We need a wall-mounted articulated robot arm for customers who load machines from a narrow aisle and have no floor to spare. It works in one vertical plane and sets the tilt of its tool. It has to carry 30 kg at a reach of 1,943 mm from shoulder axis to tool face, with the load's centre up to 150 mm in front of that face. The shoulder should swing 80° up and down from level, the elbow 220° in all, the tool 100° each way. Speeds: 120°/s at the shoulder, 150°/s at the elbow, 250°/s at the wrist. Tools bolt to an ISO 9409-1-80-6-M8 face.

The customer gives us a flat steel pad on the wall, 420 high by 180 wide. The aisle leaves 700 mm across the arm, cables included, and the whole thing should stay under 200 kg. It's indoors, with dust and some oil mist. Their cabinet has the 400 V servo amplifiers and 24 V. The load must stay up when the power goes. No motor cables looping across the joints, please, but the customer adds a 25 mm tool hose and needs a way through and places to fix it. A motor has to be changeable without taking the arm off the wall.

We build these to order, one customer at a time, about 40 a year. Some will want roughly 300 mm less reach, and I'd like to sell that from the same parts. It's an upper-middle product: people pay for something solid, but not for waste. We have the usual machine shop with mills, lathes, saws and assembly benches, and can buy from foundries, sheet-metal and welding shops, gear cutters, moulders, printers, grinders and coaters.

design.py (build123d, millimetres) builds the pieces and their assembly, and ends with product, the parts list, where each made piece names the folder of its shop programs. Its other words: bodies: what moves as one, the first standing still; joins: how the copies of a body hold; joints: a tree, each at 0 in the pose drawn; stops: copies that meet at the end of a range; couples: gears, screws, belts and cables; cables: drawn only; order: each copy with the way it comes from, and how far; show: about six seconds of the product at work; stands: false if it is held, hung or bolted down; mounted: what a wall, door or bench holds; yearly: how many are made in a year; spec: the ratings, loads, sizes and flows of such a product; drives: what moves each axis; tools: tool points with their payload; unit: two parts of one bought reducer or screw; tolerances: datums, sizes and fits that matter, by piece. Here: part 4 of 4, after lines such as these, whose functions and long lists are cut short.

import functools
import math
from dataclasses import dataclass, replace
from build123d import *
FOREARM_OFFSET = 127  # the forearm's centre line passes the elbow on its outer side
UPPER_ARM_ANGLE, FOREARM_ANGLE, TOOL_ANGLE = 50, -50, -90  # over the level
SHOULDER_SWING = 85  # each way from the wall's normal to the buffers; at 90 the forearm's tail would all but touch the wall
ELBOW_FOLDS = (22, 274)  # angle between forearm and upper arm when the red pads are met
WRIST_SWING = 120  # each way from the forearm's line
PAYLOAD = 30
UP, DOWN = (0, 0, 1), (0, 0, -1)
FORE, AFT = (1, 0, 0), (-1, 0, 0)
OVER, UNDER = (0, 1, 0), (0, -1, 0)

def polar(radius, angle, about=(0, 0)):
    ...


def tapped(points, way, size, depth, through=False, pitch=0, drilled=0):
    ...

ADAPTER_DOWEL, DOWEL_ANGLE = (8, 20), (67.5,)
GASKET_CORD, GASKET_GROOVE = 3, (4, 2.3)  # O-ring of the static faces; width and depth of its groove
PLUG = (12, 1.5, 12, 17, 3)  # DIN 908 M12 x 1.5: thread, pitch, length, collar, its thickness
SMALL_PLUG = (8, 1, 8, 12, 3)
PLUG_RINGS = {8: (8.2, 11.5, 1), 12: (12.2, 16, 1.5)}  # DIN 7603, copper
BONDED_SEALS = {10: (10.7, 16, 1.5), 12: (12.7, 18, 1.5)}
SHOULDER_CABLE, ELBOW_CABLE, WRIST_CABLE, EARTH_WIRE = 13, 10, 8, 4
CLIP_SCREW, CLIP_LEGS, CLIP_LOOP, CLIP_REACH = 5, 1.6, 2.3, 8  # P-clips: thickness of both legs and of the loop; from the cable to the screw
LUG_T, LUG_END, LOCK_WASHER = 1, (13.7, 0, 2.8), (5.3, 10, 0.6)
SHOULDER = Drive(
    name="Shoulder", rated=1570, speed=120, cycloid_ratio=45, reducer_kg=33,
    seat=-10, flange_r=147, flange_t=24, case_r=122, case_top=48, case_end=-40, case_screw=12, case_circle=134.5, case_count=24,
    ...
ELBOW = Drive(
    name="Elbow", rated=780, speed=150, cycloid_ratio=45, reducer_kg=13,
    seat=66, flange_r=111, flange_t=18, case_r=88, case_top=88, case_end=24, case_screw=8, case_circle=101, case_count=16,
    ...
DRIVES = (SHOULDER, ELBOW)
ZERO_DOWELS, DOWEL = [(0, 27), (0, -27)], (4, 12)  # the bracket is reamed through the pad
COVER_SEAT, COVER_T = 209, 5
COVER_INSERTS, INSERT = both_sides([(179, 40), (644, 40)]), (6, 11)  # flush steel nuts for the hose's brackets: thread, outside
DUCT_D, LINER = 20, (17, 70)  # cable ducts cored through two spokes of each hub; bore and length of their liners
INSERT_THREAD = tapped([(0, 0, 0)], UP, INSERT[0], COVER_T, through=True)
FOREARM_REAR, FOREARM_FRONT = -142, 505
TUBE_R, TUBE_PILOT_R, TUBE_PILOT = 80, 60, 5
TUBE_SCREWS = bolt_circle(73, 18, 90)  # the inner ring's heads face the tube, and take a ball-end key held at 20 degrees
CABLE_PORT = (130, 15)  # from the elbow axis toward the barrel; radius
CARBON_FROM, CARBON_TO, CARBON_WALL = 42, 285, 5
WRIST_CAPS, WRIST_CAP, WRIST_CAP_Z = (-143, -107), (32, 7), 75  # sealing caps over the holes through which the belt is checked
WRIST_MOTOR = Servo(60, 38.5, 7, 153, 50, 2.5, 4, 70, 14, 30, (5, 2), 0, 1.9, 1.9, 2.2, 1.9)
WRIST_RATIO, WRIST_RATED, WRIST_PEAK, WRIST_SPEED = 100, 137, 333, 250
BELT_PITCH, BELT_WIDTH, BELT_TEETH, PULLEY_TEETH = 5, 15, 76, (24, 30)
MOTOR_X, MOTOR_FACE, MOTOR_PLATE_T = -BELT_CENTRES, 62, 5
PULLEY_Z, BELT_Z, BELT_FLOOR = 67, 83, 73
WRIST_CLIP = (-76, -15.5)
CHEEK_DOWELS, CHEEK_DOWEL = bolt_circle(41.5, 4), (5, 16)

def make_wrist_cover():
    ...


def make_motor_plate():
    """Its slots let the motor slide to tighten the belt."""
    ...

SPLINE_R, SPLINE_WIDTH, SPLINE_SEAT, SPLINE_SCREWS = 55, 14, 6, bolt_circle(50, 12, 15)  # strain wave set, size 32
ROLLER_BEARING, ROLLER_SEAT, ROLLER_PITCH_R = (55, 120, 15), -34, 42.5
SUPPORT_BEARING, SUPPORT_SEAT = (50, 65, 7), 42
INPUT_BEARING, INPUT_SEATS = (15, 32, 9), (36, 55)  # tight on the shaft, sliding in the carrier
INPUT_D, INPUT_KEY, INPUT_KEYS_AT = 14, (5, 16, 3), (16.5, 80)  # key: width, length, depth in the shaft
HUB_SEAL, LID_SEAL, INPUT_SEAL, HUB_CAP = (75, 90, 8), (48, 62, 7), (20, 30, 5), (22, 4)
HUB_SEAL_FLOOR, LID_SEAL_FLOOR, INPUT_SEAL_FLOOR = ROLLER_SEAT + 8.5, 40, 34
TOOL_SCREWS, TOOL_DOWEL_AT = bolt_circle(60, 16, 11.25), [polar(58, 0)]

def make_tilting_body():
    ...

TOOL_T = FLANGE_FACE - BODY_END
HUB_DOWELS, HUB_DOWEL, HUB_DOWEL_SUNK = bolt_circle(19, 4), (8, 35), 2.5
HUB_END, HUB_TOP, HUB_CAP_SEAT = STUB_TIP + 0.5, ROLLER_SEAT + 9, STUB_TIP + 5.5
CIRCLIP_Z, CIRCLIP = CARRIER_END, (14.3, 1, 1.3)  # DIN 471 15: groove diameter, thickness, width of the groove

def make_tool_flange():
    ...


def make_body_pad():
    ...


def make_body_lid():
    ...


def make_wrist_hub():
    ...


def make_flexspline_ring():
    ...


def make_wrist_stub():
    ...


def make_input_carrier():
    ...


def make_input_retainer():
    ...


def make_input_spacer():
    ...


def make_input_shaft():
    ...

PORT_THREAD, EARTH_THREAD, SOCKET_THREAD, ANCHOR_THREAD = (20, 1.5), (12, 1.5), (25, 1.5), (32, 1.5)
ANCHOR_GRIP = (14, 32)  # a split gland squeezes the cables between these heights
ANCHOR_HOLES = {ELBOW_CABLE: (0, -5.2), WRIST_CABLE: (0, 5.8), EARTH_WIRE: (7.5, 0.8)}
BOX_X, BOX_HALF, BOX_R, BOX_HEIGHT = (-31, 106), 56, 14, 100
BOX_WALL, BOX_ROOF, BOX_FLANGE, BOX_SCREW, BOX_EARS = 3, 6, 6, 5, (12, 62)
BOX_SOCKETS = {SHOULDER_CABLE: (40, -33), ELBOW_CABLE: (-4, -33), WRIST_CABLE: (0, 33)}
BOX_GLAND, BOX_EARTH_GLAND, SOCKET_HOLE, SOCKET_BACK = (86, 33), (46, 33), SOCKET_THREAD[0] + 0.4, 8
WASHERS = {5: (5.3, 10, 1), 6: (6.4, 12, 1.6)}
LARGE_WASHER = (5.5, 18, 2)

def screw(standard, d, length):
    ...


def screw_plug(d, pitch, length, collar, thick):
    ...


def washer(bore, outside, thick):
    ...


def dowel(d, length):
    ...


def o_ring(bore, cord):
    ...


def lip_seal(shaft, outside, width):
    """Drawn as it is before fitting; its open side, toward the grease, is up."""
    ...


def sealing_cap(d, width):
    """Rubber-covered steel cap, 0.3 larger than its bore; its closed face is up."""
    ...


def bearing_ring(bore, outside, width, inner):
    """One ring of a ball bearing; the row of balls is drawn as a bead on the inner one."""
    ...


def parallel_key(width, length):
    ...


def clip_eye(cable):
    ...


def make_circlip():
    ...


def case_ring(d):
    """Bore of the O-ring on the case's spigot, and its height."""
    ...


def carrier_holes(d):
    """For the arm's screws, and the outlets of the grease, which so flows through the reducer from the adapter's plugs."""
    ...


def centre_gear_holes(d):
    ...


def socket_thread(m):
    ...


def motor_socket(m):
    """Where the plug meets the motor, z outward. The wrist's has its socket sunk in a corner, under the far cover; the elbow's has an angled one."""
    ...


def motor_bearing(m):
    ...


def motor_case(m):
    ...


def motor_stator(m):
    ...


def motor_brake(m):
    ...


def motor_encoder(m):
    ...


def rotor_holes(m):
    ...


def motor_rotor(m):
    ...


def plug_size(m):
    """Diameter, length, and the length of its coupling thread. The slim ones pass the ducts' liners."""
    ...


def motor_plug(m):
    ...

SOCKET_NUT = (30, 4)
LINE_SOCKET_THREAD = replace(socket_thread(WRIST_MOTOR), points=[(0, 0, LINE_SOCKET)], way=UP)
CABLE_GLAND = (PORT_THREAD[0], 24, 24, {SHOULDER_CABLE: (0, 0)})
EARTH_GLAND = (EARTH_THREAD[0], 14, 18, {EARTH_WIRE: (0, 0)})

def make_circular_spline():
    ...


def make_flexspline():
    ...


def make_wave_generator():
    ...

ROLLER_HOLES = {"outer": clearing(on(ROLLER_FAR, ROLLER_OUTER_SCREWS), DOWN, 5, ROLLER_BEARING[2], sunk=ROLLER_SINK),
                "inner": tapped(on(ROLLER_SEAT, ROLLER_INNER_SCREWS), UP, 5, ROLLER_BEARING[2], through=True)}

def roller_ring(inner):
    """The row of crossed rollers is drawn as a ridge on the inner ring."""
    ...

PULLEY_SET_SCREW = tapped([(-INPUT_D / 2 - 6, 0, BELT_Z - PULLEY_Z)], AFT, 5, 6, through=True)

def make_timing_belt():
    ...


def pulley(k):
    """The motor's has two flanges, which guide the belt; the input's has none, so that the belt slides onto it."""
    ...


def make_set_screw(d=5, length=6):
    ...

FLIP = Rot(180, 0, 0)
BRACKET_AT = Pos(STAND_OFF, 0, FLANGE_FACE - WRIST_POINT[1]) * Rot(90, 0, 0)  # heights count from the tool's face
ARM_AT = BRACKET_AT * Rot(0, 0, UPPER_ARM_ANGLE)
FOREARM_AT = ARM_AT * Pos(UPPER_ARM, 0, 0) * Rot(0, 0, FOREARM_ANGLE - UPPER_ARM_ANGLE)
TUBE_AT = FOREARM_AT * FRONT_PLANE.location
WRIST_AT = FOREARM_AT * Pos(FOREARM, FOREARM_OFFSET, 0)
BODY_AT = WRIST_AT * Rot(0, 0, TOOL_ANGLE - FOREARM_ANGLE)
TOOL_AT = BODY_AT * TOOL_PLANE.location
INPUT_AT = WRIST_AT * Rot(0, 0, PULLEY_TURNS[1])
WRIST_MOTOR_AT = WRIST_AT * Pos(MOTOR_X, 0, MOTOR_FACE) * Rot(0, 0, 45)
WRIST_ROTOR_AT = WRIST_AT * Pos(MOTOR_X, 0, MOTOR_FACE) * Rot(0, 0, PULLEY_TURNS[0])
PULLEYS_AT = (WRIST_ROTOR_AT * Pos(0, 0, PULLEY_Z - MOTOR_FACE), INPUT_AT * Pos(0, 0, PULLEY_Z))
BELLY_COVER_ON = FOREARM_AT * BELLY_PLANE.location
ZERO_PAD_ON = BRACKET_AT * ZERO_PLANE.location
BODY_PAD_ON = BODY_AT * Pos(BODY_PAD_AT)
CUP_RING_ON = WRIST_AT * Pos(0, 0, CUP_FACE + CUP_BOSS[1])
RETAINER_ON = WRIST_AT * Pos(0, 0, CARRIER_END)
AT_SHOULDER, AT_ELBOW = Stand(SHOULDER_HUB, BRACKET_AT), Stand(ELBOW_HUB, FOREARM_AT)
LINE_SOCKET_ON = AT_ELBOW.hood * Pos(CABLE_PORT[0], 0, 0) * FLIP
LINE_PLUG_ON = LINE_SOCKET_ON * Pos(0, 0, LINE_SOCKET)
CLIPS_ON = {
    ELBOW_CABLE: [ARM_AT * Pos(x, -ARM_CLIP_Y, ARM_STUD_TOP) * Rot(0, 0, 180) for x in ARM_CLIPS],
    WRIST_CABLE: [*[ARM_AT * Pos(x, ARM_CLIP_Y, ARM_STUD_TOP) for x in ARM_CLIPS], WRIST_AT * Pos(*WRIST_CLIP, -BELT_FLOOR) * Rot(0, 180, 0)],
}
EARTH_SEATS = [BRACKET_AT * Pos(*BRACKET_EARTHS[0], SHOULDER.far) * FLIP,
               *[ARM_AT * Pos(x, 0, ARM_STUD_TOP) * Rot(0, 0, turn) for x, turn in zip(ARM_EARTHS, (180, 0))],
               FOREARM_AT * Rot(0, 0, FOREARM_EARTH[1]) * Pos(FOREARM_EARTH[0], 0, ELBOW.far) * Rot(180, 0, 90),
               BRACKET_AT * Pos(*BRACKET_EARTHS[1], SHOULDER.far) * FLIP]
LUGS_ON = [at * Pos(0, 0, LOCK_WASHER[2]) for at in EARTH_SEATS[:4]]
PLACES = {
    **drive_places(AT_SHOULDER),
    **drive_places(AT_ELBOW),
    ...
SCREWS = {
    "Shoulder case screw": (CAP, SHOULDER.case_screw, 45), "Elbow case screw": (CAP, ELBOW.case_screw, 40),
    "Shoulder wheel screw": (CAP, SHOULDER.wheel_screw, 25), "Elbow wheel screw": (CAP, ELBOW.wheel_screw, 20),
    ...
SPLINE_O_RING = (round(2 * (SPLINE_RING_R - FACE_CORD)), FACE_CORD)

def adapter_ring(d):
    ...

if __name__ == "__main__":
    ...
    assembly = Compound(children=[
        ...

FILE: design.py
        *[at * sealing_cap(*WRIST_CAP) for at in PLACES["Wrist cap"]],  # Wrist cap
        *[at * make_wrist_cover() for at in PLACES["Wrist cover"]],  # Wrist cover
        *[at * washer(*WASHERS[6]) for at in PLACES["Wrist cover washer"]],  # Wrist cover washer
        *[at * screw(*SCREWS["Wrist cover screw"]) for at in PLACES["Wrist cover screw"]],  # Wrist cover screw
        WRIST_AT * Pos(0, 0, MOTOR_FACE) * make_motor_plate(),  # Motor plate-1
        *[at * washer(*WASHERS[5]) for at in PLACES["Motor plate washer"]],  # Motor plate washer
        *[at * screw(*SCREWS["Motor plate screw"]) for at in PLACES["Motor plate screw"]],  # Motor plate screw
        WRIST_MOTOR_AT * motor_case(WRIST_MOTOR),  # Wrist motor case-1
        WRIST_MOTOR_AT * motor_stator(WRIST_MOTOR),  # Wrist motor stator-1
        WRIST_MOTOR_AT * motor_brake(WRIST_MOTOR),  # Wrist motor brake-1
        WRIST_MOTOR_AT * motor_encoder(WRIST_MOTOR),  # Wrist motor encoder-1
        WRIST_ROTOR_AT * motor_rotor(WRIST_MOTOR),  # Wrist motor rotor-1
        *[at * bearing_ring(*motor_bearing(WRIST_MOTOR), True) for at in PLACES["Wrist motor bearing inner ring"]],  # Wrist motor bearing inner ring
        *[at * bearing_ring(*motor_bearing(WRIST_MOTOR), False) for at in PLACES["Wrist motor bearing outer ring"]],  # Wrist motor bearing outer ring
        WRIST_MOTOR_AT * motor_socket(WRIST_MOTOR).location * motor_plug(WRIST_MOTOR),  # Wrist motor plug-1
        *[at * screw(*SCREWS["Wrist motor screw"]) for at in PLACES["Wrist motor screw"]],  # Wrist motor screw
        PULLEYS_AT[0] * pulley(0),  # Motor pulley-1

        PULLEYS_AT[1] * pulley(1),  # Input pulley-1
        *[at * make_set_screw() for at in PLACES["Pulley set screw"]],  # Pulley set screw
        WRIST_AT * Pos(0, 0, BELT_Z) * make_timing_belt(),  # Timing belt-1

        WRIST_AT * make_input_carrier(),  # Input carrier-1
        WRIST_AT * Pos(0, 0, INPUT_SEAL_FLOOR) * FLIP * lip_seal(*INPUT_SEAL),  # Input seal-1
        RETAINER_ON * make_input_retainer(),  # Input retainer-1
        *[at * screw(*SCREWS["Carrier screw"]) for at in PLACES["Carrier screw"]],  # Carrier screw
        *[at * bearing_ring(*INPUT_BEARING, True) for at in PLACES["Input bearing inner ring"]],  # Input bearing inner ring
        *[at * bearing_ring(*INPUT_BEARING, False) for at in PLACES["Input bearing outer ring"]],  # Input bearing outer ring
        INPUT_AT * make_input_shaft(),  # Input shaft-1
        INPUT_AT * make_input_spacer(),  # Input spacer-1
        INPUT_AT * Pos(0, 0, CIRCLIP_Z) * make_circlip(),  # Input circlip-1
        *[at * parallel_key(*INPUT_KEY[:2]) for at in PLACES["Input key"]],  # Input key
        INPUT_AT * make_wave_generator(),  # Wave generator-1
        INPUT_AT * Pos(0, 0, SPLINE_SEAT) * FLIP * washer(*LARGE_WASHER),  # Generator washer-1
        *[at * screw(*SCREWS["Generator screw"]) for at in PLACES["Generator screw"]],  # Generator screw
        WRIST_AT * make_flexspline(),  # Flexspline-1
        CUP_RING_ON * make_flexspline_ring(),  # Flexspline ring-1
        *[at * screw(*SCREWS["Flexspline screw"]) for at in PLACES["Flexspline screw"]],  # Flexspline screw
        WRIST_AT * make_wrist_hub(),  # Wrist hub-1
        *[at * screw(*SCREWS["Hub screw"]) for at in PLACES["Hub screw"]],  # Hub screw
        WRIST_AT * roller_ring(True),  # Roller bearing inner ring-1
        WRIST_AT * make_wrist_stub(),  # Wrist stub-1
        WRIST_AT * Pos(0, 0, HUB_CAP_SEAT) * FLIP * sealing_cap(*HUB_CAP),  # Wrist hub cap-1
        *[at * dowel(*HUB_DOWEL) for at in PLACES["Hub dowel"]],  # Hub dowel
        *[at * dowel(*CHEEK_DOWEL) for at in PLACES["Cheek dowel"]],  # Cheek dowel
        *[at * screw(*SCREWS["Stub screw"]) for at in PLACES["Stub screw"]],  # Stub screw
        *[at * screw(*SCREWS["Cheek screw"]) for at in PLACES["Cheek screw"]],  # Cheek screw
        WRIST_AT * Pos(0, 0, SUPPORT_SEAT) * bearing_ring(*SUPPORT_BEARING, True),  # Support bearing inner ring-1

        BODY_AT * make_tilting_body(),  # Tilting body-1
        BODY_AT * roller_ring(False),  # Roller bearing outer ring-1
        *[at * screw(*SCREWS["Roller bearing screw"]) for at in PLACES["Roller bearing screw"]],  # Roller bearing screw
        BODY_AT * make_circular_spline(),  # Circular spline-1
        BODY_AT * make_body_lid(),  # Body lid-1
        *[at * o_ring(*SPLINE_O_RING) for at in PLACES["Spline O-ring"]],  # Spline O-ring
        BODY_AT * Pos(0, 0, HUB_SEAL_FLOOR - HUB_SEAL[2]) * lip_seal(*HUB_SEAL),  # Hub seal-1
        BODY_AT * Pos(0, 0, LID_SEAL_FLOOR) * FLIP * lip_seal(*LID_SEAL),  # Lid seal-1
        *[at * screw(*SCREWS["Lid screw"]) for at in PLACES["Lid screw"]],  # Lid screw
        BODY_AT * Pos(0, 0, SUPPORT_SEAT) * bearing_ring(*SUPPORT_BEARING, False),  # Support bearing outer ring-1
        *[at * washer(*PLUG_RINGS[SMALL_PLUG[0]]) for at in PLACES["Body sealing ring"]],  # Body sealing ring
        *[at * screw_plug(*SMALL_PLUG) for at in PLACES["Body plug"]],  # Body plug
        BODY_PAD_ON * make_body_pad(),  # Body pad-1
        *[at * screw(*SCREWS["Body pad screw"]) for at in PLACES["Body pad screw"]],  # Body pad screw
        TOOL_AT * make_tool_flange(),  # Tool flange-1
        TOOL_AT * Pos(*TOOL_DOWEL_AT[0], 4 - DOWEL[1]) * dowel(*DOWEL),  # Tool flange dowel-1
        *[at * screw(*SCREWS["Tool flange screw"]) for at in PLACES["Tool flange screw"]],  # Tool flange screw
    ])

# ---------------------------------------------------------------- the product

GREY, BLACK, ANODISED = "#c2c7d6 paint", "#121214 paint", "black anodised"
# The foundry solution treats and ages the castings to T6 before they are machined
CASTING, ALLOY, SHEET, STEEL, GEAR_STEEL = "aluminium A356", "aluminium 6061-T6", "aluminium 5052-H32", "alloy steel 42CrMo4", "case-hardening steel 16MnCr5"
PAD_RUBBER = "rubber"
BRIGHT_SCREWS = ("Zeroing pad", "Arm cover", "Collar", "Rear plate", "Rear cap", "Belly cover", "Inner tube", "Outer tube", "Wrist cover", "Body pad", "Tool flange",
                 "Clip", "Earth")
STRAIN_WAVE = f"strain wave reducer of size 32 as a cup set with keyed Oldham hub, ratio {WRIST_RATIO}, rated {WRIST_RATED} N m"
SHAFT_SEAL = "rotary shaft seal {} x {} x {}, type A, {}"
FAST_SEAL = "FKM"  # on the pinions and the wrist's input shaft, which run in grease at or near the motors' speed
ROLLER_UNIT = "crossed roller ring {} x {} x {} with tapped inner ring, sealed, 29.5 kN".format(*ROLLER_BEARING)


def each(*names):
    return [f"{name}-{k + 1}" for name in names for k in range(len(PLACES.get(name, [0])))]


def of(joint, *names):
    return [f"{joint} {name}" for name in names]


def made(name, material, finish):
    return {name: {"folder": name.lower().replace(" ", "_"), "material": material, "finish": finish}}


def bought(name, what, material=None, finish=None, grams=None, threads=None):
    words = {"bought": what, "material": material, "finish": finish, "grams": grams, "threads": threads}
    return {name: {word: value for word, value in words.items() if value}}


def male(d, pitch, length):
    return [{"male": True, "d": d, "pitch": pitch, "from": [0, 0, 0], "to": [0, 0, -length]}]


def plug_pieces(name, ring, size, finish):
    return (bought(name, f"screw plug DIN908 M{size[0]}x{size[1]}, steel, hexagon socket {size[0] // 2}", "mild steel S235", finish, threads=male(*size[:3]))
            | bought(ring, "flat sealing ring DIN 7603 {0} x {2} x {3}, copper, for M{0}".format(size[0], *PLUG_RINGS[size[0]]), "copper, annealed", "copper"))


def seal_piece(name, size, compound="NBR"):
    return bought(name, SHAFT_SEAL.format(*size, compound.lower()), f"rubber {compound}", "black rubber")


def cap_piece(name, size):
    return bought(name, "sealing cap {} x {}, steel covered with NBR".format(*size), "rubber NBR", "black rubber")


def motor_plug_piece(name, m):
    d, _, thread = plug_size(m)
    return bought(name, f"hybrid motor plug M{d - 4}, keyed, 630 V, {28 if d > 20 else 12} A", "nickel-plated zinc", "nickel", d * d // 8, male(d - 4, 1, thread))


def clip_piece(name, cable):
    return bought(name, f"rubber-lined steel loop clip DIN 3016, {cable} x 12, hole {WASHERS[CLIP_SCREW][0]}", "zinc steel", "zinc steel", 6)


def bearing_pieces(name, kind, size):
    what = "{} {} x {} x {}".format(kind, *size)
    return bought(f"{name} inner ring", what, "bearing steel", "ground steel") | bought(f"{name} outer ring", what, "bearing steel", "ground steel")


MOTOR_SHARES = {"motor case": 0.26, "motor stator": 0.34, "motor brake": 0.1, "motor encoder": 0.02, "motor rotor": 0.26,
                "motor bearing inner ring": 0.005, "motor bearing outer ring": 0.005}
REDUCER_SHARES = {"reducer case": 0.25, "reducer carrier": 0.46, "reducer disc": 0.065, "reducer crank": 0.015, "reducer centre gear": 0.052,
                  "centre bearing inner ring": 0.0015, "centre bearing outer ring": 0.0015, "main bearing inner ring": 0.017, "main bearing outer ring": 0.012, "reducer seal": 0.002}


def motor_pieces(joint, m):
    what = f"AC servo motor, flange {m.flange}, 400 V, {m.torque} N m, {m.amps} A, with 24 V brake of {m.brake} N m and multi-turn absolute encoder"
    looks = {"motor case": ("aluminium", BLACK), "motor stator": ("steel and copper", "copper"), "motor encoder": ("PBT", "green plastic")}
    threads = {"motor case": socket_thread(m).threads(), "motor rotor": [t for h in rotor_holes(m).values() for t in h.threads()]}
    pieces = motor_plug_piece(f"{joint} motor plug", m)
    for name, share in MOTOR_SHARES.items():
        pieces |= bought(f"{joint} {name}", what, *looks.get(name, ("steel", "ground steel")), round(1000 * m.kg * share), threads.get(name))
    return pieces


def drive_pieces(s):
    d, n = s.hub.drive, s.name
    what = f"hollow two-stage cycloidal reducer, {d.cycloid_ratio} to 1 from its centre gear, {d.rated} N m, with main bearings"
    threads = {"reducer carrier": [t for h in carrier_holes(d).values() for t in h.threads()], "reducer centre gear": centre_gear_holes(d).threads()}
    pieces = {}
    for name, share in REDUCER_SHARES.items():
        looks = ("rubber NBR", "black rubber") if "seal" in name else ("alloy steel", "blackened steel" if "carrier" in name or d is ELBOW and "case" in name else "bright steel")
        pieces |= bought(f"{n} {name}", what, *looks, round(1000 * d.reducer_kg * share), threads.get(name))
    return (pieces | motor_pieces(n, d.motor) | bearing_pieces(f"{n} gear bearing", "thin ball bearing", d.bearing)
            | plug_pieces(f"{n} grease plug", f"{n} sealing ring", PLUG, "zinc steel") | plug_pieces(f"{n} outlet plug", f"{n} outlet ring", SMALL_PLUG, "blackened steel")
            | made(f"{n} centre wheel", GEAR_STEEL, "ground steel") | made(f"{n} pinion", GEAR_STEEL, "ground steel")
            | made(f"{n} cable tube", "steel C45", "ground steel") | made(f"{n} motor adapter", ALLOY, ANODISED)
            | made(f"{n} screw plate", "steel C45", "blackened steel") | made(f"{n} pinion disc", "steel C45", "blackened steel")
            | bought(f"{n} case O-ring", f"ORING {case_ring(d)[0]}x{GASKET_CORD}") | bought(f"{n} adapter O-ring", "ORING {}x{}".format(*adapter_ring(d)))
            | seal_piece(f"{n} tube seal", d.seal) | seal_piece(f"{n} pinion seal", d.pinion_seal, FAST_SEAL)
            | bought(f"{n} pinion washer", "bonded seal M{}, {} x {} x {}".format(d.motor.end_screw, *BONDED_SEALS[d.motor.end_screw]), "zinc steel", "zinc steel")
            | bought(f"{n} adapter dowel", "ISO2338 {}x{}".format(*ADAPTER_DOWEL)) | cap_piece(f"{n} hub cap", s.hub.cap))


PIECES = (
    made("Wall bracket", CASTING, BLACK) | made("Zeroing pad", "stainless steel 304", "stainless steel") | made("Socket box", ALLOY, ANODISED)
    | made("Type plate", SHEET, ANODISED) | made("Upper arm", CASTING, GREY) | made("Arm cover", SHEET, ANODISED)
    | made("Stop block", "steel C45", "blackened steel") | made("Stop buffer", PAD_RUBBER, "black rubber")
    | made("Forearm housing", CASTING, GREY) | made("Elbow ring", ALLOY, ANODISED) | made("Elbow hood", ALLOY, ANODISED)
    | made("Stop pad", PAD_RUBBER, "#7a1a1c rubber") | made("Hose collar", ALLOY, ANODISED)
    | made("Rear plate", ALLOY, ANODISED) | made("Rear cap", SHEET, ANODISED) | made("Belly cover", SHEET, ANODISED)
    | made("Inner tube fitting", ALLOY, ANODISED) | made("Outer tube fitting", ALLOY, ANODISED) | made("Wrist flange", ALLOY, ANODISED)
    | made("Wrist housing", CASTING, GREY) | made("Wrist cover", SHEET, ANODISED) | made("Motor plate", "mild steel S235", "zinc steel")
    | made("Input carrier", STEEL, "ground steel") | made("Input shaft", STEEL, "ground steel") | made("Flexspline ring", "steel C45", "bright steel")
    | made("Input retainer", "mild steel S235", "zinc steel") | made("Input spacer", "steel C45", "bright steel")
    | made("Wrist hub", STEEL, "ground steel") | made("Wrist stub", STEEL, "ground steel")
    | made("Tilting body", CASTING, BLACK) | made("Body lid", "aluminium 7075-T6", ANODISED) | made("Body pad", "stainless steel 304", "stainless steel")
    | made("Tool flange", STEEL, "blackened steel")
    | drive_pieces(AT_SHOULDER) | drive_pieces(AT_ELBOW) | motor_pieces("Wrist", WRIST_MOTOR)
    | bought("Panel socket", "hybrid panel socket M23 for rear mounting, keyed, 630 V, 28 A, thread M25x1.5", "nickel-plated zinc", "nickel", 70,
             [{"male": True, "d": SOCKET_THREAD[0], "pitch": SOCKET_THREAD[1], "from": [0, 0, 14], "to": [0, 0, 0]}])
    | bought("Socket nut", "brass lock nut M25x1.5 for cable glands", "brass", "nickel", threads=tapped([(0, 0, 0)], DOWN, SOCKET_THREAD[0], SOCKET_NUT[1], True, SOCKET_THREAD[1]).threads())
    | bought("Wrist cable socket", "hybrid panel socket M12, keyed, 630 V, 12 A, thread M20x1.5", "nickel-plated zinc", "nickel", 35, male(*PORT_THREAD, 8) + LINE_SOCKET_THREAD.threads())
    | motor_plug_piece("Wrist cable plug", WRIST_MOTOR)
    | bought("Shoulder cable gland", "brass cable gland M20x1.5, clamps 9 to 13", "brass", "nickel", threads=male(*PORT_THREAD, 8))
    | bought("Earth gland", "brass cable gland M12x1.5, clamps 3 to 6.5", "brass", "nickel", threads=male(*EARTH_THREAD, 8))
    | bought("Anchor gland", "split cable gland M32x1.5 with a slit insert for three cables, anchorage to EN 62444", "PA6", "black plastic", threads=male(*ANCHOR_THREAD, 8))
    | bought("Duct liner", f"polyurethane sleeve {LINER[0]} x {DUCT_D}, {LINER[1]} long", "TPU", "black rubber")
    | bought("Cover insert", f"knurled flush press-in nut M{INSERT[0]}, {INSERT[1]} x {COVER_T}", "stainless steel 304", "stainless steel", threads=INSERT_THREAD.threads())
    | bought("Carbon tube", f"roll-wrapped carbon fibre tube {2 * TUBE_R} x {CARBON_WALL}, {CARBON_TO - CARBON_FROM} long, twill weave, notched at both ends", "carbon fibre", "#8a8c86 plastic", 900)
    | cap_piece("Wrist cap", WRIST_CAP) | cap_piece("Wrist hub cap", HUB_CAP)
    | seal_piece("Hub seal", HUB_SEAL) | seal_piece("Lid seal", LID_SEAL) | seal_piece("Input seal", INPUT_SEAL, FAST_SEAL)
    | plug_pieces("Purge plug", "Purge sealing ring", PLUG, "blackened steel") | plug_pieces("Body plug", "Body sealing ring", SMALL_PLUG, "zinc steel")
    | clip_piece("Elbow cable clip", ELBOW_CABLE) | clip_piece("Wrist cable clip", WRIST_CABLE)
    | bought("Earth lug", f"crimp cable lug DIN 46234, for 4 mm2, hole {WASHERS[CLIP_SCREW][0]}", "copper, tinned", "tin", 1.4)
    | bought("Earth washer", "serrated lock washer DIN 6798 A {}".format(*LOCK_WASHER), "stainless steel 304", "stainless steel")
    | {f"{name} dowel": {"bought": "ISO2338 {}x{}".format(*size)}
       for name, size in (("Zeroing pad", DOWEL), ("Tube", DOWEL), ("Sleeve", DOWEL), ("Tool flange", DOWEL), ("Hub", HUB_DOWEL), ("Cheek", CHEEK_DOWEL))}
    | bought("Wrist cover washer", "ISO7089 M6") | bought("Motor plate washer", "ISO7089 M5") | bought("Pulley set screw", "ISO4026 M5x6")
    | bought("Cover plug", "ISO4026 M6x5", finish="stainless steel") | bought("Forearm plug", "ISO4026 M8x10", finish="stainless steel")
    | bought("Generator washer", "extra large washer ISO7094 M5, {} x {}".format(*LARGE_WASHER[1:]), "mild steel S235", "zinc steel")
    | bought("Motor pulley", f"timing pulley HTD 5M, {PULLEY_TEETH[0]} teeth, flanged, for a belt of {BELT_WIDTH}", "aluminium", "aluminium", threads=PULLEY_SET_SCREW.threads())
    | bought("Input pulley", f"timing pulley HTD 5M, {PULLEY_TEETH[1]} teeth, without flanges, for a belt of {BELT_WIDTH}", "aluminium", "aluminium", threads=PULLEY_SET_SCREW.threads())
    | bought("Timing belt", f"timing belt HTD 5M, {BELT_TEETH * BELT_PITCH} long, {BELT_WIDTH} wide", "rubber CR", "black rubber")
    | bearing_pieces("Input bearing", "sealed ball bearing, clearance C3,", INPUT_BEARING)
    | bought("Input circlip", "shaft circlip DIN 471 15 x 1", "spring steel", "blackened steel")
    | bought("Input key", "round-ended parallel key {0} x {0} x {1}".format(*INPUT_KEY), "steel C45", "bright steel")
    | bought("Circular spline", STRAIN_WAVE, "cast iron", "grey steel", 445) | bought("Flexspline", STRAIN_WAVE, "alloy steel", "bright steel", 178)
    | bought("Wave generator", STRAIN_WAVE, "bearing steel", "bright steel", 267)
    | bought("Roller bearing outer ring", ROLLER_UNIT, "bearing steel", "ground steel", 631)
    | bought("Roller bearing inner ring", ROLLER_UNIT, "bearing steel", "ground steel", 369, ROLLER_HOLES["inner"].threads())
    | bearing_pieces("Support bearing", "sealed thin ball bearing", SUPPORT_BEARING)
    | bought("Spline O-ring", "ORING {}x{}".format(*SPLINE_O_RING))
    | {name: {"bought": "{} M{}x{}".format(*size), "finish": "stainless steel" if name.startswith(BRIGHT_SCREWS) else "blackened steel"} for name, size in SCREWS.items()})

ON_OUTPUT = ("reducer carrier", "reducer disc", "reducer crank", "main bearing inner ring", "centre bearing outer ring", "outlet ring", "outlet plug",
             "cable tube", "screw plate", "output screw", "hub cap")
ON_GEAR = ("reducer centre gear", "centre wheel", "wheel screw", "gear bearing inner ring", "centre bearing inner ring")
ON_ROTOR = ("motor rotor", "motor bearing inner ring", "pinion", "pinion disc", "pinion washer", "pinion screw")
EARTHS = [[f"Earth {name}-{k + 1}" for name in ("washer", "lug", "screw") if name != "lug" or k < len(LUGS_ON)] for k in range(len(EARTH_SEATS))]
CLIPS = list(zip(each("Elbow cable clip", "Wrist cable clip"), each("Clip screw")))
BODIES = {
    "bracket": each("Wall bracket", "Type plate", "Zeroing pad", "Zeroing pad screw", "Zeroing pad dowel", "Stop block", "Stop buffer", "Stop block screw",
                    "Socket box", "Panel socket", "Socket nut", "Earth gland",
                    *[name for name in PIECES if name.startswith("Shoulder") and name not in of("Shoulder", *ON_OUTPUT, *ON_GEAR, *ON_ROTOR)])
    + EARTHS[0] + EARTHS[4] + ["Anchor gland-1"],
    "upper arm": each("Upper arm", "Arm cover", "Cover insert", "Cover plug", "Arm cover screw", "Earth bond screw", "Duct liner", *of("Shoulder", *ON_OUTPUT), *of("Elbow", *ON_OUTPUT))
    + [copy for fitting in (*EARTHS[1:3], *CLIPS[:4]) for copy in fitting],
    "tilting body": each("Tilting body", "Roller bearing outer ring", "Roller bearing screw", "Circular spline", "Body lid", "Lid screw", "Spline O-ring", "Hub seal", "Lid seal",
                         "Support bearing outer ring", "Body sealing ring", "Body plug", "Body pad", "Body pad screw", "Tool flange", "Tool flange dowel", "Tool flange screw"),
    **{f"{d.name.lower()} centre gear": each(*of(d.name, *ON_GEAR)) for d in DRIVES},
    **{f"{d.name.lower()} rotor": each(*of(d.name, *ON_ROTOR)) for d in DRIVES},
    "wrist input": each("Input shaft", "Input bearing inner ring", "Input spacer", "Input circlip", "Input key", "Wave generator", "Generator washer", "Generator screw", "Input pulley")
    + ["Pulley set screw-2"],
    "wrist rotor": each("Wrist motor rotor", "Wrist motor bearing inner ring", "Motor pulley") + ["Pulley set screw-1"],
}
BODIES["forearm"] = [copy for copy in each(*PIECES) if not any(copy in body for body in BODIES.values())]


def point(frame, *at):
    return [round(v, 3) for v in (frame * Pos(*at)).position]


def way(frame, direction=UP):
    return [round(v, 6) for v in (frame * Pos(direction)).position - frame.position]


NEAR, FAR = way(BRACKET_AT), way(BRACKET_AT, DOWN)
OUTWARD, INWARD = way(TUBE_AT), way(TUBE_AT, DOWN)
ELBOW_RANGE = [fold - (180 + FOREARM_ANGLE - UPPER_ARM_ANGLE) for fold in ELBOW_FOLDS]


def hinge(name, on, moves, frame, middle=None, swing=None):
    limits = {"range": [middle - swing, middle + swing]} if swing else {}
    return {"name": name, "type": "hinge", "on": on, "moves": moves, "at": point(frame, 0, 0, 0), "axis": NEAR, **limits}


def joined(how, *pairs):
    return [[copy, f"{host}-1", how] for name, host in pairs for copy in each(name)]


def drive_joins(n, link):
    return joined("press", (f"{n} cable tube", f"{n} reducer carrier"), *[(name, f"{n} motor adapter") for name in of(n, "tube seal", "pinion seal")],
                  (f"{n} adapter dowel", link), (f"{n} gear bearing inner ring", f"{n} reducer centre gear"), (f"{n} hub cap", "Upper arm"))


# Electrics. The amplifiers, fuses, 24 V supply and safety relay stand in the buyer's cabinet; the cables end at the three M23 sockets.
#   400 V three-phase mains, fused at 32 A -> 560 V link -> three amplifiers, which limit the current:
#   shoulder 9 A (18 A peak), elbow 5 A (10 A), wrist 2.2 A (4.5 A).
#   24 V, fused at 5 A -> each amplifier's brake output: shoulder 1.1 A, elbow 0.8 A, wrist 0.4 A; the brakes close by spring.
#   10 V, 0.2 A from each amplifier -> its encoder, which also reports the winding's temperature.
#   One screened hybrid cable a motor carries U, V, W, earth, the brake's pair and the encoder's pair:
#   socket 1, 4 x 2.5 mm2 to the shoulder; socket 2, 4 x 1.5 mm2 to the elbow; socket 3, 4 x 0.5 mm2 to the wrist, with a plug at the elbow.
#   The shoulder's lead passes its gland bare, and its motor plug is crimped on afterwards.
#   Those of elbow and wrist come ready made and are drawn in from the base, plug first: plugs of 16 pass liners of 17 and tubes of 26 or more.
#   They are made for 360 degrees a metre, and are laid untwisted with each joint in the middle of its range. From the anchor gland to the
#   first bend they run straight: 260 at the shoulder for 85 degrees each way (327 a metre), 370 at the elbow for 126 each way (341 a metre).
#   Earth: the machine's wire goes to the bracket; wires of 4 mm2 join bracket to upper arm and upper arm to forearm, casting to casting; the wrist has its motor's earth core.
#   The cabinet's two-channel emergency stop and guard switch cut the amplifiers' torque (STO) and the brakes' 24 V.
LANES = {  # side of the arm; offset across the duct; distance from the axis in the shoulder's tube and in the elbow's
    ELBOW_CABLE: (-1, 0, 9, 3.7), WRIST_CABLE: (1, -2, 9, 6.6), EARTH_WIRE: (1, 4.5, 9, 9)}
DUCT_LIFT = 2.5
BOX_LOOPS = {ELBOW_CABLE: (72, -14, -48), WRIST_CABLE: (48, 16, -32)}  # where the two bends of each service loop meet in the socket box


def via(body, frame, *stations):
    return [[body, point(frame, *at), way(frame, tuple(Vector(direction).normalized()))] for at, direction in stations]


def backward(stations):
    return [[body, at, [-v for v in direction]] for body, at, direction in stations[::-1]]


def s_bend(start, end, direction):
    """Two like arcs between parallel runs."""
    chord, along = (Vector(end) - Vector(start)).normalized(), Vector(direction)
    return (start, direction), (tuple((Vector(start) + Vector(end)) / 2), tuple(chord * 2 * chord.dot(along) - along)), (end, direction)


def u_bend(start, end, direction):
    """A half circle between two runs that lie side by side."""
    chord = Vector(end) - Vector(start)
    return (start, direction), (tuple(Vector(start) + chord / 2 + Vector(direction) * chord.length / 2), tuple(chord)), (end, tuple(-Vector(direction)))


def in_anchor(s, cable, height):
    """A cable's place in the anchor gland, measured from the adapter's outside."""
    return tuple((s.hood.inverse() * s.anchor * Pos(*ANCHOR_HOLES[cable], height)).position)


def from_socket(cable):
    """Round a service loop to the anchor gland, so that the box lifts off it with its sockets in."""
    socket, turn, top = BOX_SOCKETS[cable], BOX_LOOPS[cable], in_anchor(AT_SHOULDER, cable, ANCHOR_GRIP[1])
    return via("bracket", AT_SHOULDER.hood, ((*socket, SOCKET_BACK + BOX_ROOF - BOX_HEIGHT), UP),
               *u_bend((*socket, turn[2]), turn, UP), *u_bend(turn, (*top[:2], turn[2]), DOWN)[1:])


def over_the_hood(cable, to, rise=0):
    """Out of the elbow's anchor gland, and round until it runs back toward the forearm over a point of the adapter."""
    top = in_anchor(AT_ELBOW, cable, ANCHOR_GRIP[1] + rise)
    return via("forearm", AT_ELBOW.hood, *u_bend(top, (*to, top[2]), DOWN))


def into_plug(body, frame, m):
    return via(body, frame, ((0, 0, plug_size(m)[1]), DOWN))


def through_hub(s, cable):
    """From the anchor gland along the cable tube and through a spoke, until the cable runs toward the arm's middle."""
    side, offset, *from_axis = LANES[cable]
    hub, at_shoulder = s.hub, s is AT_SHOULDER
    side, r = (side, from_axis[0]) if at_shoulder else (-side, from_axis[1])
    bend, across, z, end = max(3 * cable, 18), -side * offset, hub.duct + DUCT_LIFT, hub.bore_r + LINER[1] - 3
    turn = 30 - offset
    return (via("bracket" if at_shoulder else "forearm", s.hood, (in_anchor(s, cable, ANCHOR_GRIP[0]), UP))
            + via("upper arm", s.output * Rot(0, 0, 60 * side), ((r, across, z - bend), UP), ((r + bend, across, z), FORE), ((end, across, z), FORE),
                  ((*polar(turn, 30 * side, (end, across - side * turn)), z), (*polar(1, -60 * side), 0))))


def along_the_arm(cable):
    """From the shoulder's anchor gland through both clips to the elbow's."""
    clips = [[["upper arm", point(at, *clip_eye(cable)), way(ARM_AT, FORE)]] for at in CLIPS_ON[cable][:2]]
    return through_hub(AT_SHOULDER, cable) + clips[0] + clips[1] + backward(through_hub(AT_ELBOW, cable))


LOOP_R, LOOP_Z = -WRIST_CLIP[1] - clip_eye(WRIST_CABLE)[1], -86  # the wrist cable's service loop under the far cover
PLUGS_ON = [s.servo * motor_socket(s.motor).location for s in (AT_SHOULDER, AT_ELBOW)]
CABLES = {
    SHOULDER_CABLE: via("bracket", AT_SHOULDER.hood, *u_bend(*[(*at, SOCKET_BACK + BOX_ROOF - BOX_HEIGHT) for at in (BOX_SOCKETS[SHOULDER_CABLE], BOX_GLAND)], UP),
                        ((*BOX_GLAND, -BOX_HEIGHT - CABLE_GLAND[2]), DOWN)) + into_plug("bracket", PLUGS_ON[0], SHOULDER.motor),
    ELBOW_CABLE: from_socket(ELBOW_CABLE) + along_the_arm(ELBOW_CABLE)
    + over_the_hood(ELBOW_CABLE, (ELBOW.motor_at[0], motor_socket(ELBOW.motor).origin.Y)) + into_plug("forearm", PLUGS_ON[1], ELBOW.motor),
    WRIST_CABLE: from_socket(WRIST_CABLE) + along_the_arm(WRIST_CABLE) + over_the_hood(WRIST_CABLE, (CABLE_PORT[0], 0)) + into_plug("forearm", LINE_PLUG_ON, WRIST_MOTOR),
}
FOREARM_LEAD = (
    via("forearm", LINE_SOCKET_ON, ((0, 0, -8), DOWN), ((0, 0, -50), DOWN))
    + via("forearm", FOREARM_AT, ((90, 140, -20), FORE), ((FOREARM_FRONT, FOREARM_OFFSET, -25), FORE))
    + via("forearm", WRIST_AT, ((-195, -12, -14), FORE), ((-153, -27, -43), (0.55, -0.25, -0.8)), ((-117, -37, -78), (1, 0.05, -0.2)))
    + [["forearm", point(CLIPS_ON[WRIST_CABLE][2], *clip_eye(WRIST_CABLE)), way(WRIST_AT, FORE)]]
    + via("forearm", WRIST_AT, ((0, -LOOP_R, LOOP_Z), FORE), ((LOOP_R, 0, LOOP_Z), OVER), ((0, LOOP_R, LOOP_Z), AFT))
    + into_plug("forearm", WRIST_MOTOR_AT * motor_socket(WRIST_MOTOR).location, WRIST_MOTOR))
EARTH_DROP = tuple((AT_ELBOW.hood.inverse() * LUGS_ON[3] * Pos(LUG_END[0] + 18, 0, LUG_END[2] + 18)).position)
EARTH_OUT = (*BOX_EARTH_GLAND, -BOX_HEIGHT - EARTH_GLAND[2])
EARTH_WIRES = [
    via("bracket", LUGS_ON[0], (LUG_END, FORE)) + via("bracket", AT_SHOULDER.hood, ((-160, 104, -12), FORE), ((0, 88, -22), FORE), *u_bend((EARTH_OUT[0], 80, EARTH_OUT[2]), EARTH_OUT, DOWN),
                                                      *s_bend((*BOX_EARTH_GLAND, 8 - BOX_HEIGHT), in_anchor(AT_SHOULDER, EARTH_WIRE, ANCHOR_GRIP[1]), UP))
    + through_hub(AT_SHOULDER, EARTH_WIRE)[:1] + via("bracket", AT_SHOULDER.hood, ((-11, 9, 50), UP), ((0, 15, 130), UP))  # round the wrist cable
    + through_hub(AT_SHOULDER, EARTH_WIRE)[1:] + via("upper arm", LUGS_ON[1], (LUG_END, AFT)),
    via("forearm", LUGS_ON[3], (LUG_END, FORE)) + via("forearm", AT_ELBOW.hood, (EARTH_DROP, DOWN)) + backward(over_the_hood(EARTH_WIRE, EARTH_DROP[:2], 25))
    + through_hub(AT_ELBOW, EARTH_WIRE) + via("upper arm", LUGS_ON[2], (LUG_END, AFT)),
]


def put(names, side=None, travel=None, **more):
    copies = [name if name.startswith("@") or name[-1].isdigit() else each(name) for name in ([names] if isinstance(names, str) else names)]
    step = {"put": [copy for item in copies for copy in ([item] if isinstance(item, str) else item)], **more}
    return step | {"from": side, "travel": travel} if side else step


def along_axis(name, travel=150, which=slice(None)):
    """Like pieces that go in along their own z."""
    return put(each(name)[which], way(PLACES[name][which][0]), travel)


def group(name, *steps):
    return {"group": name, "steps": list(steps)}


def stacked(copies, side):
    """A lug or clip, and what fastens it, one after the other."""
    return [put(copy, side, 130) for copy in copies]


def drive_steps(n):
    """The reducer goes into its link from the near side; adapter and motor come from the far one, and the motor can be drawn alone."""
    return [
        group(f"{n} reducer", put(of(n, *REDUCER_SHARES)), put(f"{n} cable tube", NEAR, 260), put(f"{n} case O-ring", in_place="opened"),
              along_axis(f"{n} outlet ring"), along_axis(f"{n} outlet plug"),
              put(f"{n} centre wheel", FAR, 120), along_axis(f"{n} wheel screw"), put(of(n, "gear bearing outer ring", "gear bearing inner ring"), FAR, 60)),
        put(f"@{n} reducer", NEAR, 320), along_axis(f"{n} case screw"), put(f"{n} adapter dowel", FAR, 40),
        group(f"{n} adapter", put(f"{n} motor adapter"), put(f"{n} tube seal", NEAR, 40), put(f"{n} pinion seal", FAR, 40), put(f"{n} adapter O-ring", NEAR, 30)),
        put(f"@{n} adapter", FAR, 150), along_axis(f"{n} adapter screw"), along_axis(f"{n} sealing ring"), along_axis(f"{n} grease plug"),
        group(f"{n} motor", put(of(n, *MOTOR_SHARES)), *[put(name, NEAR, 80) for name in of(n, "pinion", "pinion disc", "pinion washer", "pinion screw")]),
        put(f"@{n} motor", FAR, 200), along_axis(f"{n} motor screw", 300),
    ]


def cover_steps(k):
    half = slice(4 * k, 4 * k + 4)
    return along_axis("Wrist cover", 20, slice(k, k + 1)), along_axis("Wrist cover washer", 20, half), along_axis("Wrist cover screw", 40, half)


ORDER = [
    put("Wall bracket"), put("Type plate", NEAR, 10), put("Zeroing pad", way(ZERO_PAD_ON), 30), along_axis("Zeroing pad dowel", 30), along_axis("Zeroing pad screw"),
    *stacked(EARTHS[4], FAR), *drive_steps("Shoulder"),
    *[step for k in (0, 1) for step in (group(f"stop {k + 1}", put(f"Stop block-{k + 1}"), along_axis("Stop buffer", 15, slice(k, k + 1))), put(f"@stop {k + 1}", NEAR, 80))],
    along_axis("Stop block screw"),
    group("arm", put("Upper arm"), put("Duct liner", in_place="threaded")),
    put("@arm", NEAR, 80), put("Shoulder screw plate", NEAR, 150), along_axis("Shoulder output screw", 200),
    group("forearm", put("Forearm housing"), put("Elbow ring", NEAR, 90), *drive_steps("Elbow"), put("Elbow hood", FAR, 200),
          *[along_axis("Stop pad", 15, slice(k, k + 1)) for k in (0, 1)], put("Hose collar", NEAR, 60), along_axis("Collar screw"),
          along_axis("Purge sealing ring"), along_axis("Purge plug"), along_axis("Forearm plug", 40), put("Tube dowel-1", OUTWARD, 30)),
    put("@forearm", FAR, 150), put("Elbow screw plate", NEAR, 150), along_axis("Elbow output screw", 200),
    group("wrist",
          put("Wrist housing"),
          group("tilting body",
                put("Tilting body"), put("Hub seal", FAR, 40),
                group("hub", put(["Roller bearing outer ring", "Roller bearing inner ring"]), put("Wrist hub", NEAR, 30), along_axis("Hub screw")),
                put("@hub", FAR, 80), along_axis("Roller bearing screw"), put("Flexspline", NEAR, 100), put("Flexspline ring", NEAR, 100), along_axis("Flexspline screw"),
                put("Spline O-ring-1", NEAR, 80), put("Circular spline", NEAR, 80), put("Wave generator", NEAR, 80),
                group("lid", put("Body lid"), put("Lid seal", FAR, 30), put("Spline O-ring-2", FAR, 10)), put("@lid", NEAR, 60), along_axis("Lid screw"),
                *[along_axis(name, 40, which) for which in (slice(0, 2), slice(2, 3)) for name in ("Body sealing ring", "Body plug")],
                put("Body pad", NEAR, 20), along_axis("Body pad screw"),
                put("Tool flange dowel", way(TOOL_AT), 20), put("Tool flange", way(TOOL_AT), 20), along_axis("Tool flange screw")),
          put("@tilting body", way(TOOL_AT), 220),
          group("carrier", put("Input carrier"), put("Input seal", FAR, 20), put(["Support bearing outer ring", "Support bearing inner ring"], FAR, 50)),
          put("@carrier", NEAR, 80),
          group("input", put("Input shaft"), put(["Input bearing outer ring-1", "Input bearing inner ring-1"], NEAR, 70), put("Input spacer", NEAR, 60),
                put(["Input bearing outer ring-2", "Input bearing inner ring-2"], NEAR, 50), put("Input circlip", in_place="opened"), put("Input retainer", NEAR, 50),
                put("Input key", way(INPUT_AT, FORE), 50), put("Input pulley", NEAR, 50), along_axis("Pulley set screw", 60, slice(1, 2))),
          # The carrier centres the body and guides the shaft, which is turned by its pulley until the key drops in; a mandrel through the hub backs the wave generator
          put("@input", NEAR, 120), along_axis("Carrier screw"),
          group("generator screw", put("Generator screw"), put("Generator washer", NEAR, 20)), put("@generator screw", FAR, 130), put("Wrist hub cap", FAR, 80),
          group("stub", put("Wrist stub"), along_axis("Hub dowel", 50)), put("@stub", FAR, 80), along_axis("Stub screw"), along_axis("Cheek dowel", 50), along_axis("Cheek screw"),
          group("wrist motor", put(of("Wrist", *MOTOR_SHARES)), put("Motor plate", NEAR, 50), along_axis("Wrist motor screw", 200),
                put("Motor pulley", NEAR, 50), along_axis("Pulley set screw", 60, slice(0, 1)), put("Timing belt", in_place="wound")),
          put("@wrist motor", NEAR, 220),  # the belt hangs on the motor's pulley and slides onto the plain one
          put("Motor plate washer", NEAR, 50), along_axis("Motor plate screw"), put("Tube dowel-3", INWARD, 20),
          *[along_axis("Wrist cap", 20, slice(k, k + 2)) for k in (0, 2)], *cover_steps(0)),
    group("tube", put("Inner tube fitting"), along_axis("Sleeve dowel", 20, slice(0, 1)), put("Carbon tube", OUTWARD, 80),
          group("outer fitting", put("Outer tube fitting"), along_axis("Sleeve dowel", 20, slice(1, 2))), put("@outer fitting", OUTWARD, 80), put("Tube dowel-2", OUTWARD, 20),
          put("Wrist flange", OUTWARD, 20), along_axis("Outer tube screw"), put("@wrist", OUTWARD, 30), along_axis("Neck screw", 400)),
    put("@tube", OUTWARD, 30),
    *[put(f"Inner tube screw-{k + 1}", path=[way(TUBE_AT, (0, 0, 20.2)), way(TUBE_AT, (*at, 0))]) for k, at in enumerate(TUBE_SCREWS)],
    # The leads are drawn in now, with the covers and caps along their way still off
    put("Wrist cable socket", FAR, 200), put("Wrist motor plug", path=[way(WRIST_AT, (6, 0, 0)), way(WRIST_AT, (0, 0, -30))]), *stacked(CLIPS[4], FAR), *cover_steps(1),
    put("Anchor gland", FAR, 60), put(["Elbow motor plug", "Wrist cable plug"], FAR, 200), *stacked(EARTHS[3], FAR),
    group("socket box", put("Socket box"), put("Panel socket", NEAR, 140), along_axis("Socket nut", 40), along_axis("Shoulder cable gland", 40), along_axis("Earth gland", 40)),
    put("@socket box", FAR, 50), along_axis("Shoulder hood screw"), put("Shoulder motor plug", way(AT_SHOULDER.adapter, FORE), 300), *stacked(EARTHS[0], FAR),
    put("Belly cover", way(BELLY_COVER_ON), 20), along_axis("Belly cover screw", 40), put("Rear plate", INWARD, 20), along_axis("Rear plate screw", 40),
    put("Rear cap", INWARD, 20), along_axis("Rear cap screw", 40),
    *[step for fitting in (*EARTHS[1:3], *CLIPS[:4]) for step in stacked(fitting, NEAR)],
    put(["Shoulder hub cap", "Elbow hub cap"], NEAR, 120), group("cover", put("Arm cover"), along_axis("Cover insert", 15), along_axis("Cover plug", 15)),
    put("@cover", NEAR, 30), along_axis("Arm cover screw"), along_axis("Earth bond screw"),
]

product = {
    "name": "Wall-mounted three-axis articulated robot arm, reach 1943, 30 kg",
    "yearly": 40,
    "pieces": PIECES,
    "bodies": BODIES,

    "joins": [
        *drive_joins("Shoulder", "Wall bracket"), *drive_joins("Elbow", "Forearm housing"),
        *joined("glue", ("Inner tube fitting", "Carbon tube"), ("Outer tube fitting", "Carbon tube"), ("Stop pad", "Forearm housing"), ("Type plate", "Wall bracket")),
        *[[buffer, block, "glue"] for buffer, block in zip(each("Stop buffer"), each("Stop block"))],
        *joined("press", ("Wrist cap", "Wrist housing"), ("Input bearing inner ring", "Input shaft"), ("Support bearing inner ring", "Input carrier"),
                ("Input seal", "Input carrier"), ("Lid seal", "Body lid"), ("Hub seal", "Tilting body"), ("Wrist hub cap", "Wrist hub"), ("Duct liner", "Upper arm"), ("Cover insert", "Arm cover"),
                ("Tool flange dowel", "Tilting body"), ("Hub dowel", "Wrist stub"), ("Cheek dowel", "Wrist housing"), ("Zeroing pad dowel", "Wall bracket")),
        *[[copy, f"{host}-1", "press"] for copy, host in zip(each("Sleeve dowel"), ("Inner tube fitting", "Outer tube fitting"))],
        *[[copy, f"{host}-1", "press"] for copy, host in zip(each("Tube dowel"), ("Forearm housing", "Outer tube fitting", "Wrist housing"))],
    ],
    "joints": [
        hinge("shoulder", "bracket", "upper arm", BRACKET_AT, -UPPER_ARM_ANGLE, SHOULDER_SWING),
        hinge("elbow", "upper arm", "forearm", FOREARM_AT) | {"range": ELBOW_RANGE},
        hinge("wrist", "forearm", "tilting body", WRIST_AT, FOREARM_ANGLE - TOOL_ANGLE, WRIST_SWING),
        hinge("shoulder centre gear", "bracket", "shoulder centre gear", BRACKET_AT),
        hinge("shoulder rotor", "bracket", "shoulder rotor", AT_SHOULDER.servo),
        hinge("elbow centre gear", "forearm", "elbow centre gear", FOREARM_AT),
        hinge("elbow rotor", "forearm", "elbow rotor", AT_ELBOW.servo),
        hinge("wrist input", "forearm", "wrist input", WRIST_AT),
        hinge("wrist rotor", "forearm", "wrist rotor", WRIST_MOTOR_AT),
    ],
    "stops": [*[{"joint": "shoulder", "at": side * SHOULDER_SWING - UPPER_ARM_ANGLE, "between": [pad, "Upper arm-1"]} for side, pad in zip((1, -1), each("Stop buffer"))],
              *[{"joint": "elbow", "at": at, "between": [pad, "Upper arm-1"]} for at, pad in zip(ELBOW_RANGE, each("Stop pad"))]],
    "couples": [
        *[{"follows": f"{d.name.lower()} centre gear", "drive": d.name.lower(), "ratio": sense * d.cycloid_ratio,
           "between": [f"{d.name} reducer centre gear-1", f"{d.name} reducer crank-1"], "unit": True} for d, sense in zip(DRIVES, (1, -1))],
        *[{"follows": f"{d.name.lower()} rotor", "drive": f"{d.name.lower()} centre gear", "ratio": -d.wheel_teeth / d.pinion_teeth,
           "between": [f"{d.name} pinion-1", f"{d.name} centre wheel-1"]} for d in DRIVES],
        {"follows": "wrist input", "drive": "wrist", "ratio": WRIST_RATIO + 1, "between": ["Wave generator-1", "Circular spline-1"], "unit": True},
        {"follows": "wrist rotor", "drive": "wrist input", "between": ["Motor pulley-1", "Input pulley-1"], "belt": "Timing belt-1"},
    ],
    "drives": [
        *[{"joint": d.name.lower(), "by": each(*of(d.name, "motor stator", "motor rotor")), "rated": d.rated, "peak": 2 * d.rated, "speed": d.speed, "brake": True} for d in DRIVES],
        {"joint": "wrist", "by": each("Wrist motor stator", "Wrist motor rotor"), "rated": WRIST_RATED, "peak": WRIST_PEAK, "speed": WRIST_SPEED, "brake": True},
    ],
    "tools": [{"on": "Tool flange-1", "at": point(TOOL_AT, 0, 0, TOOL_T), "payload_kg": PAYLOAD}],
    "cables": [*[{"d": d, "finish": "#d9701e rubber", "through": through} for d, through in (*CABLES.items(), (WRIST_CABLE, FOREARM_LEAD))],
               *[{"d": EARTH_WIRE, "finish": "#9bb82e rubber", "through": through} for through in EARTH_WIRES]],
    "tolerances": {
        "Tilting body": {  # the circular spline's seat runs true to the roller bearing's
            "datums": [[0, ROLLER_BEARING[1] / 2 - 5, ROLLER_SEAT], [0, ROLLER_BEARING[1] / 2, ROLLER_SEAT - ROLLER_BEARING[2] / 2]],
            "features": [{"at": [0, SPLINE_R, SPLINE_SEAT + SPLINE_WIDTH / 2], "size": "H7", "position": 0.025}]},
        "together": [["Wrist stub", "Wrist hub"], ["Wrist stub", "Wrist housing"], ["Zeroing pad", "Wall bracket"]],
    },
    "order": ORDER,
    "show": [
        {"move": {"shoulder": 30, "elbow": -10, "wrist": -20}, "seconds": 1},
        {"move": {"shoulder": -20, "elbow": 55, "wrist": 55}, "seconds": 1.3},
        {"move": {"shoulder": 25, "elbow": 50, "wrist": 105}, "seconds": 1.2},
        {"move": {"shoulder": -25, "elbow": 45, "wrist": -20}, "seconds": 1.5},
        {"move": {"shoulder": 10, "elbow": 0, "wrist": -10}, "seconds": 0.9},
        {"move": {"shoulder": 0, "elbow": 0, "wrist": 0}, "seconds": 0.6},
    ],
    "stands": False,  # six M16 and two dowels of the buyer's hold it to the wall
    "mounted": ["Wall bracket-1"],
    "spec": {
        "grams": 175000,
        "volts": 400,
        "mates": [["Tool flange-1", "PCD 80"], ["Tool flange-1", "M8"]],
    },
}
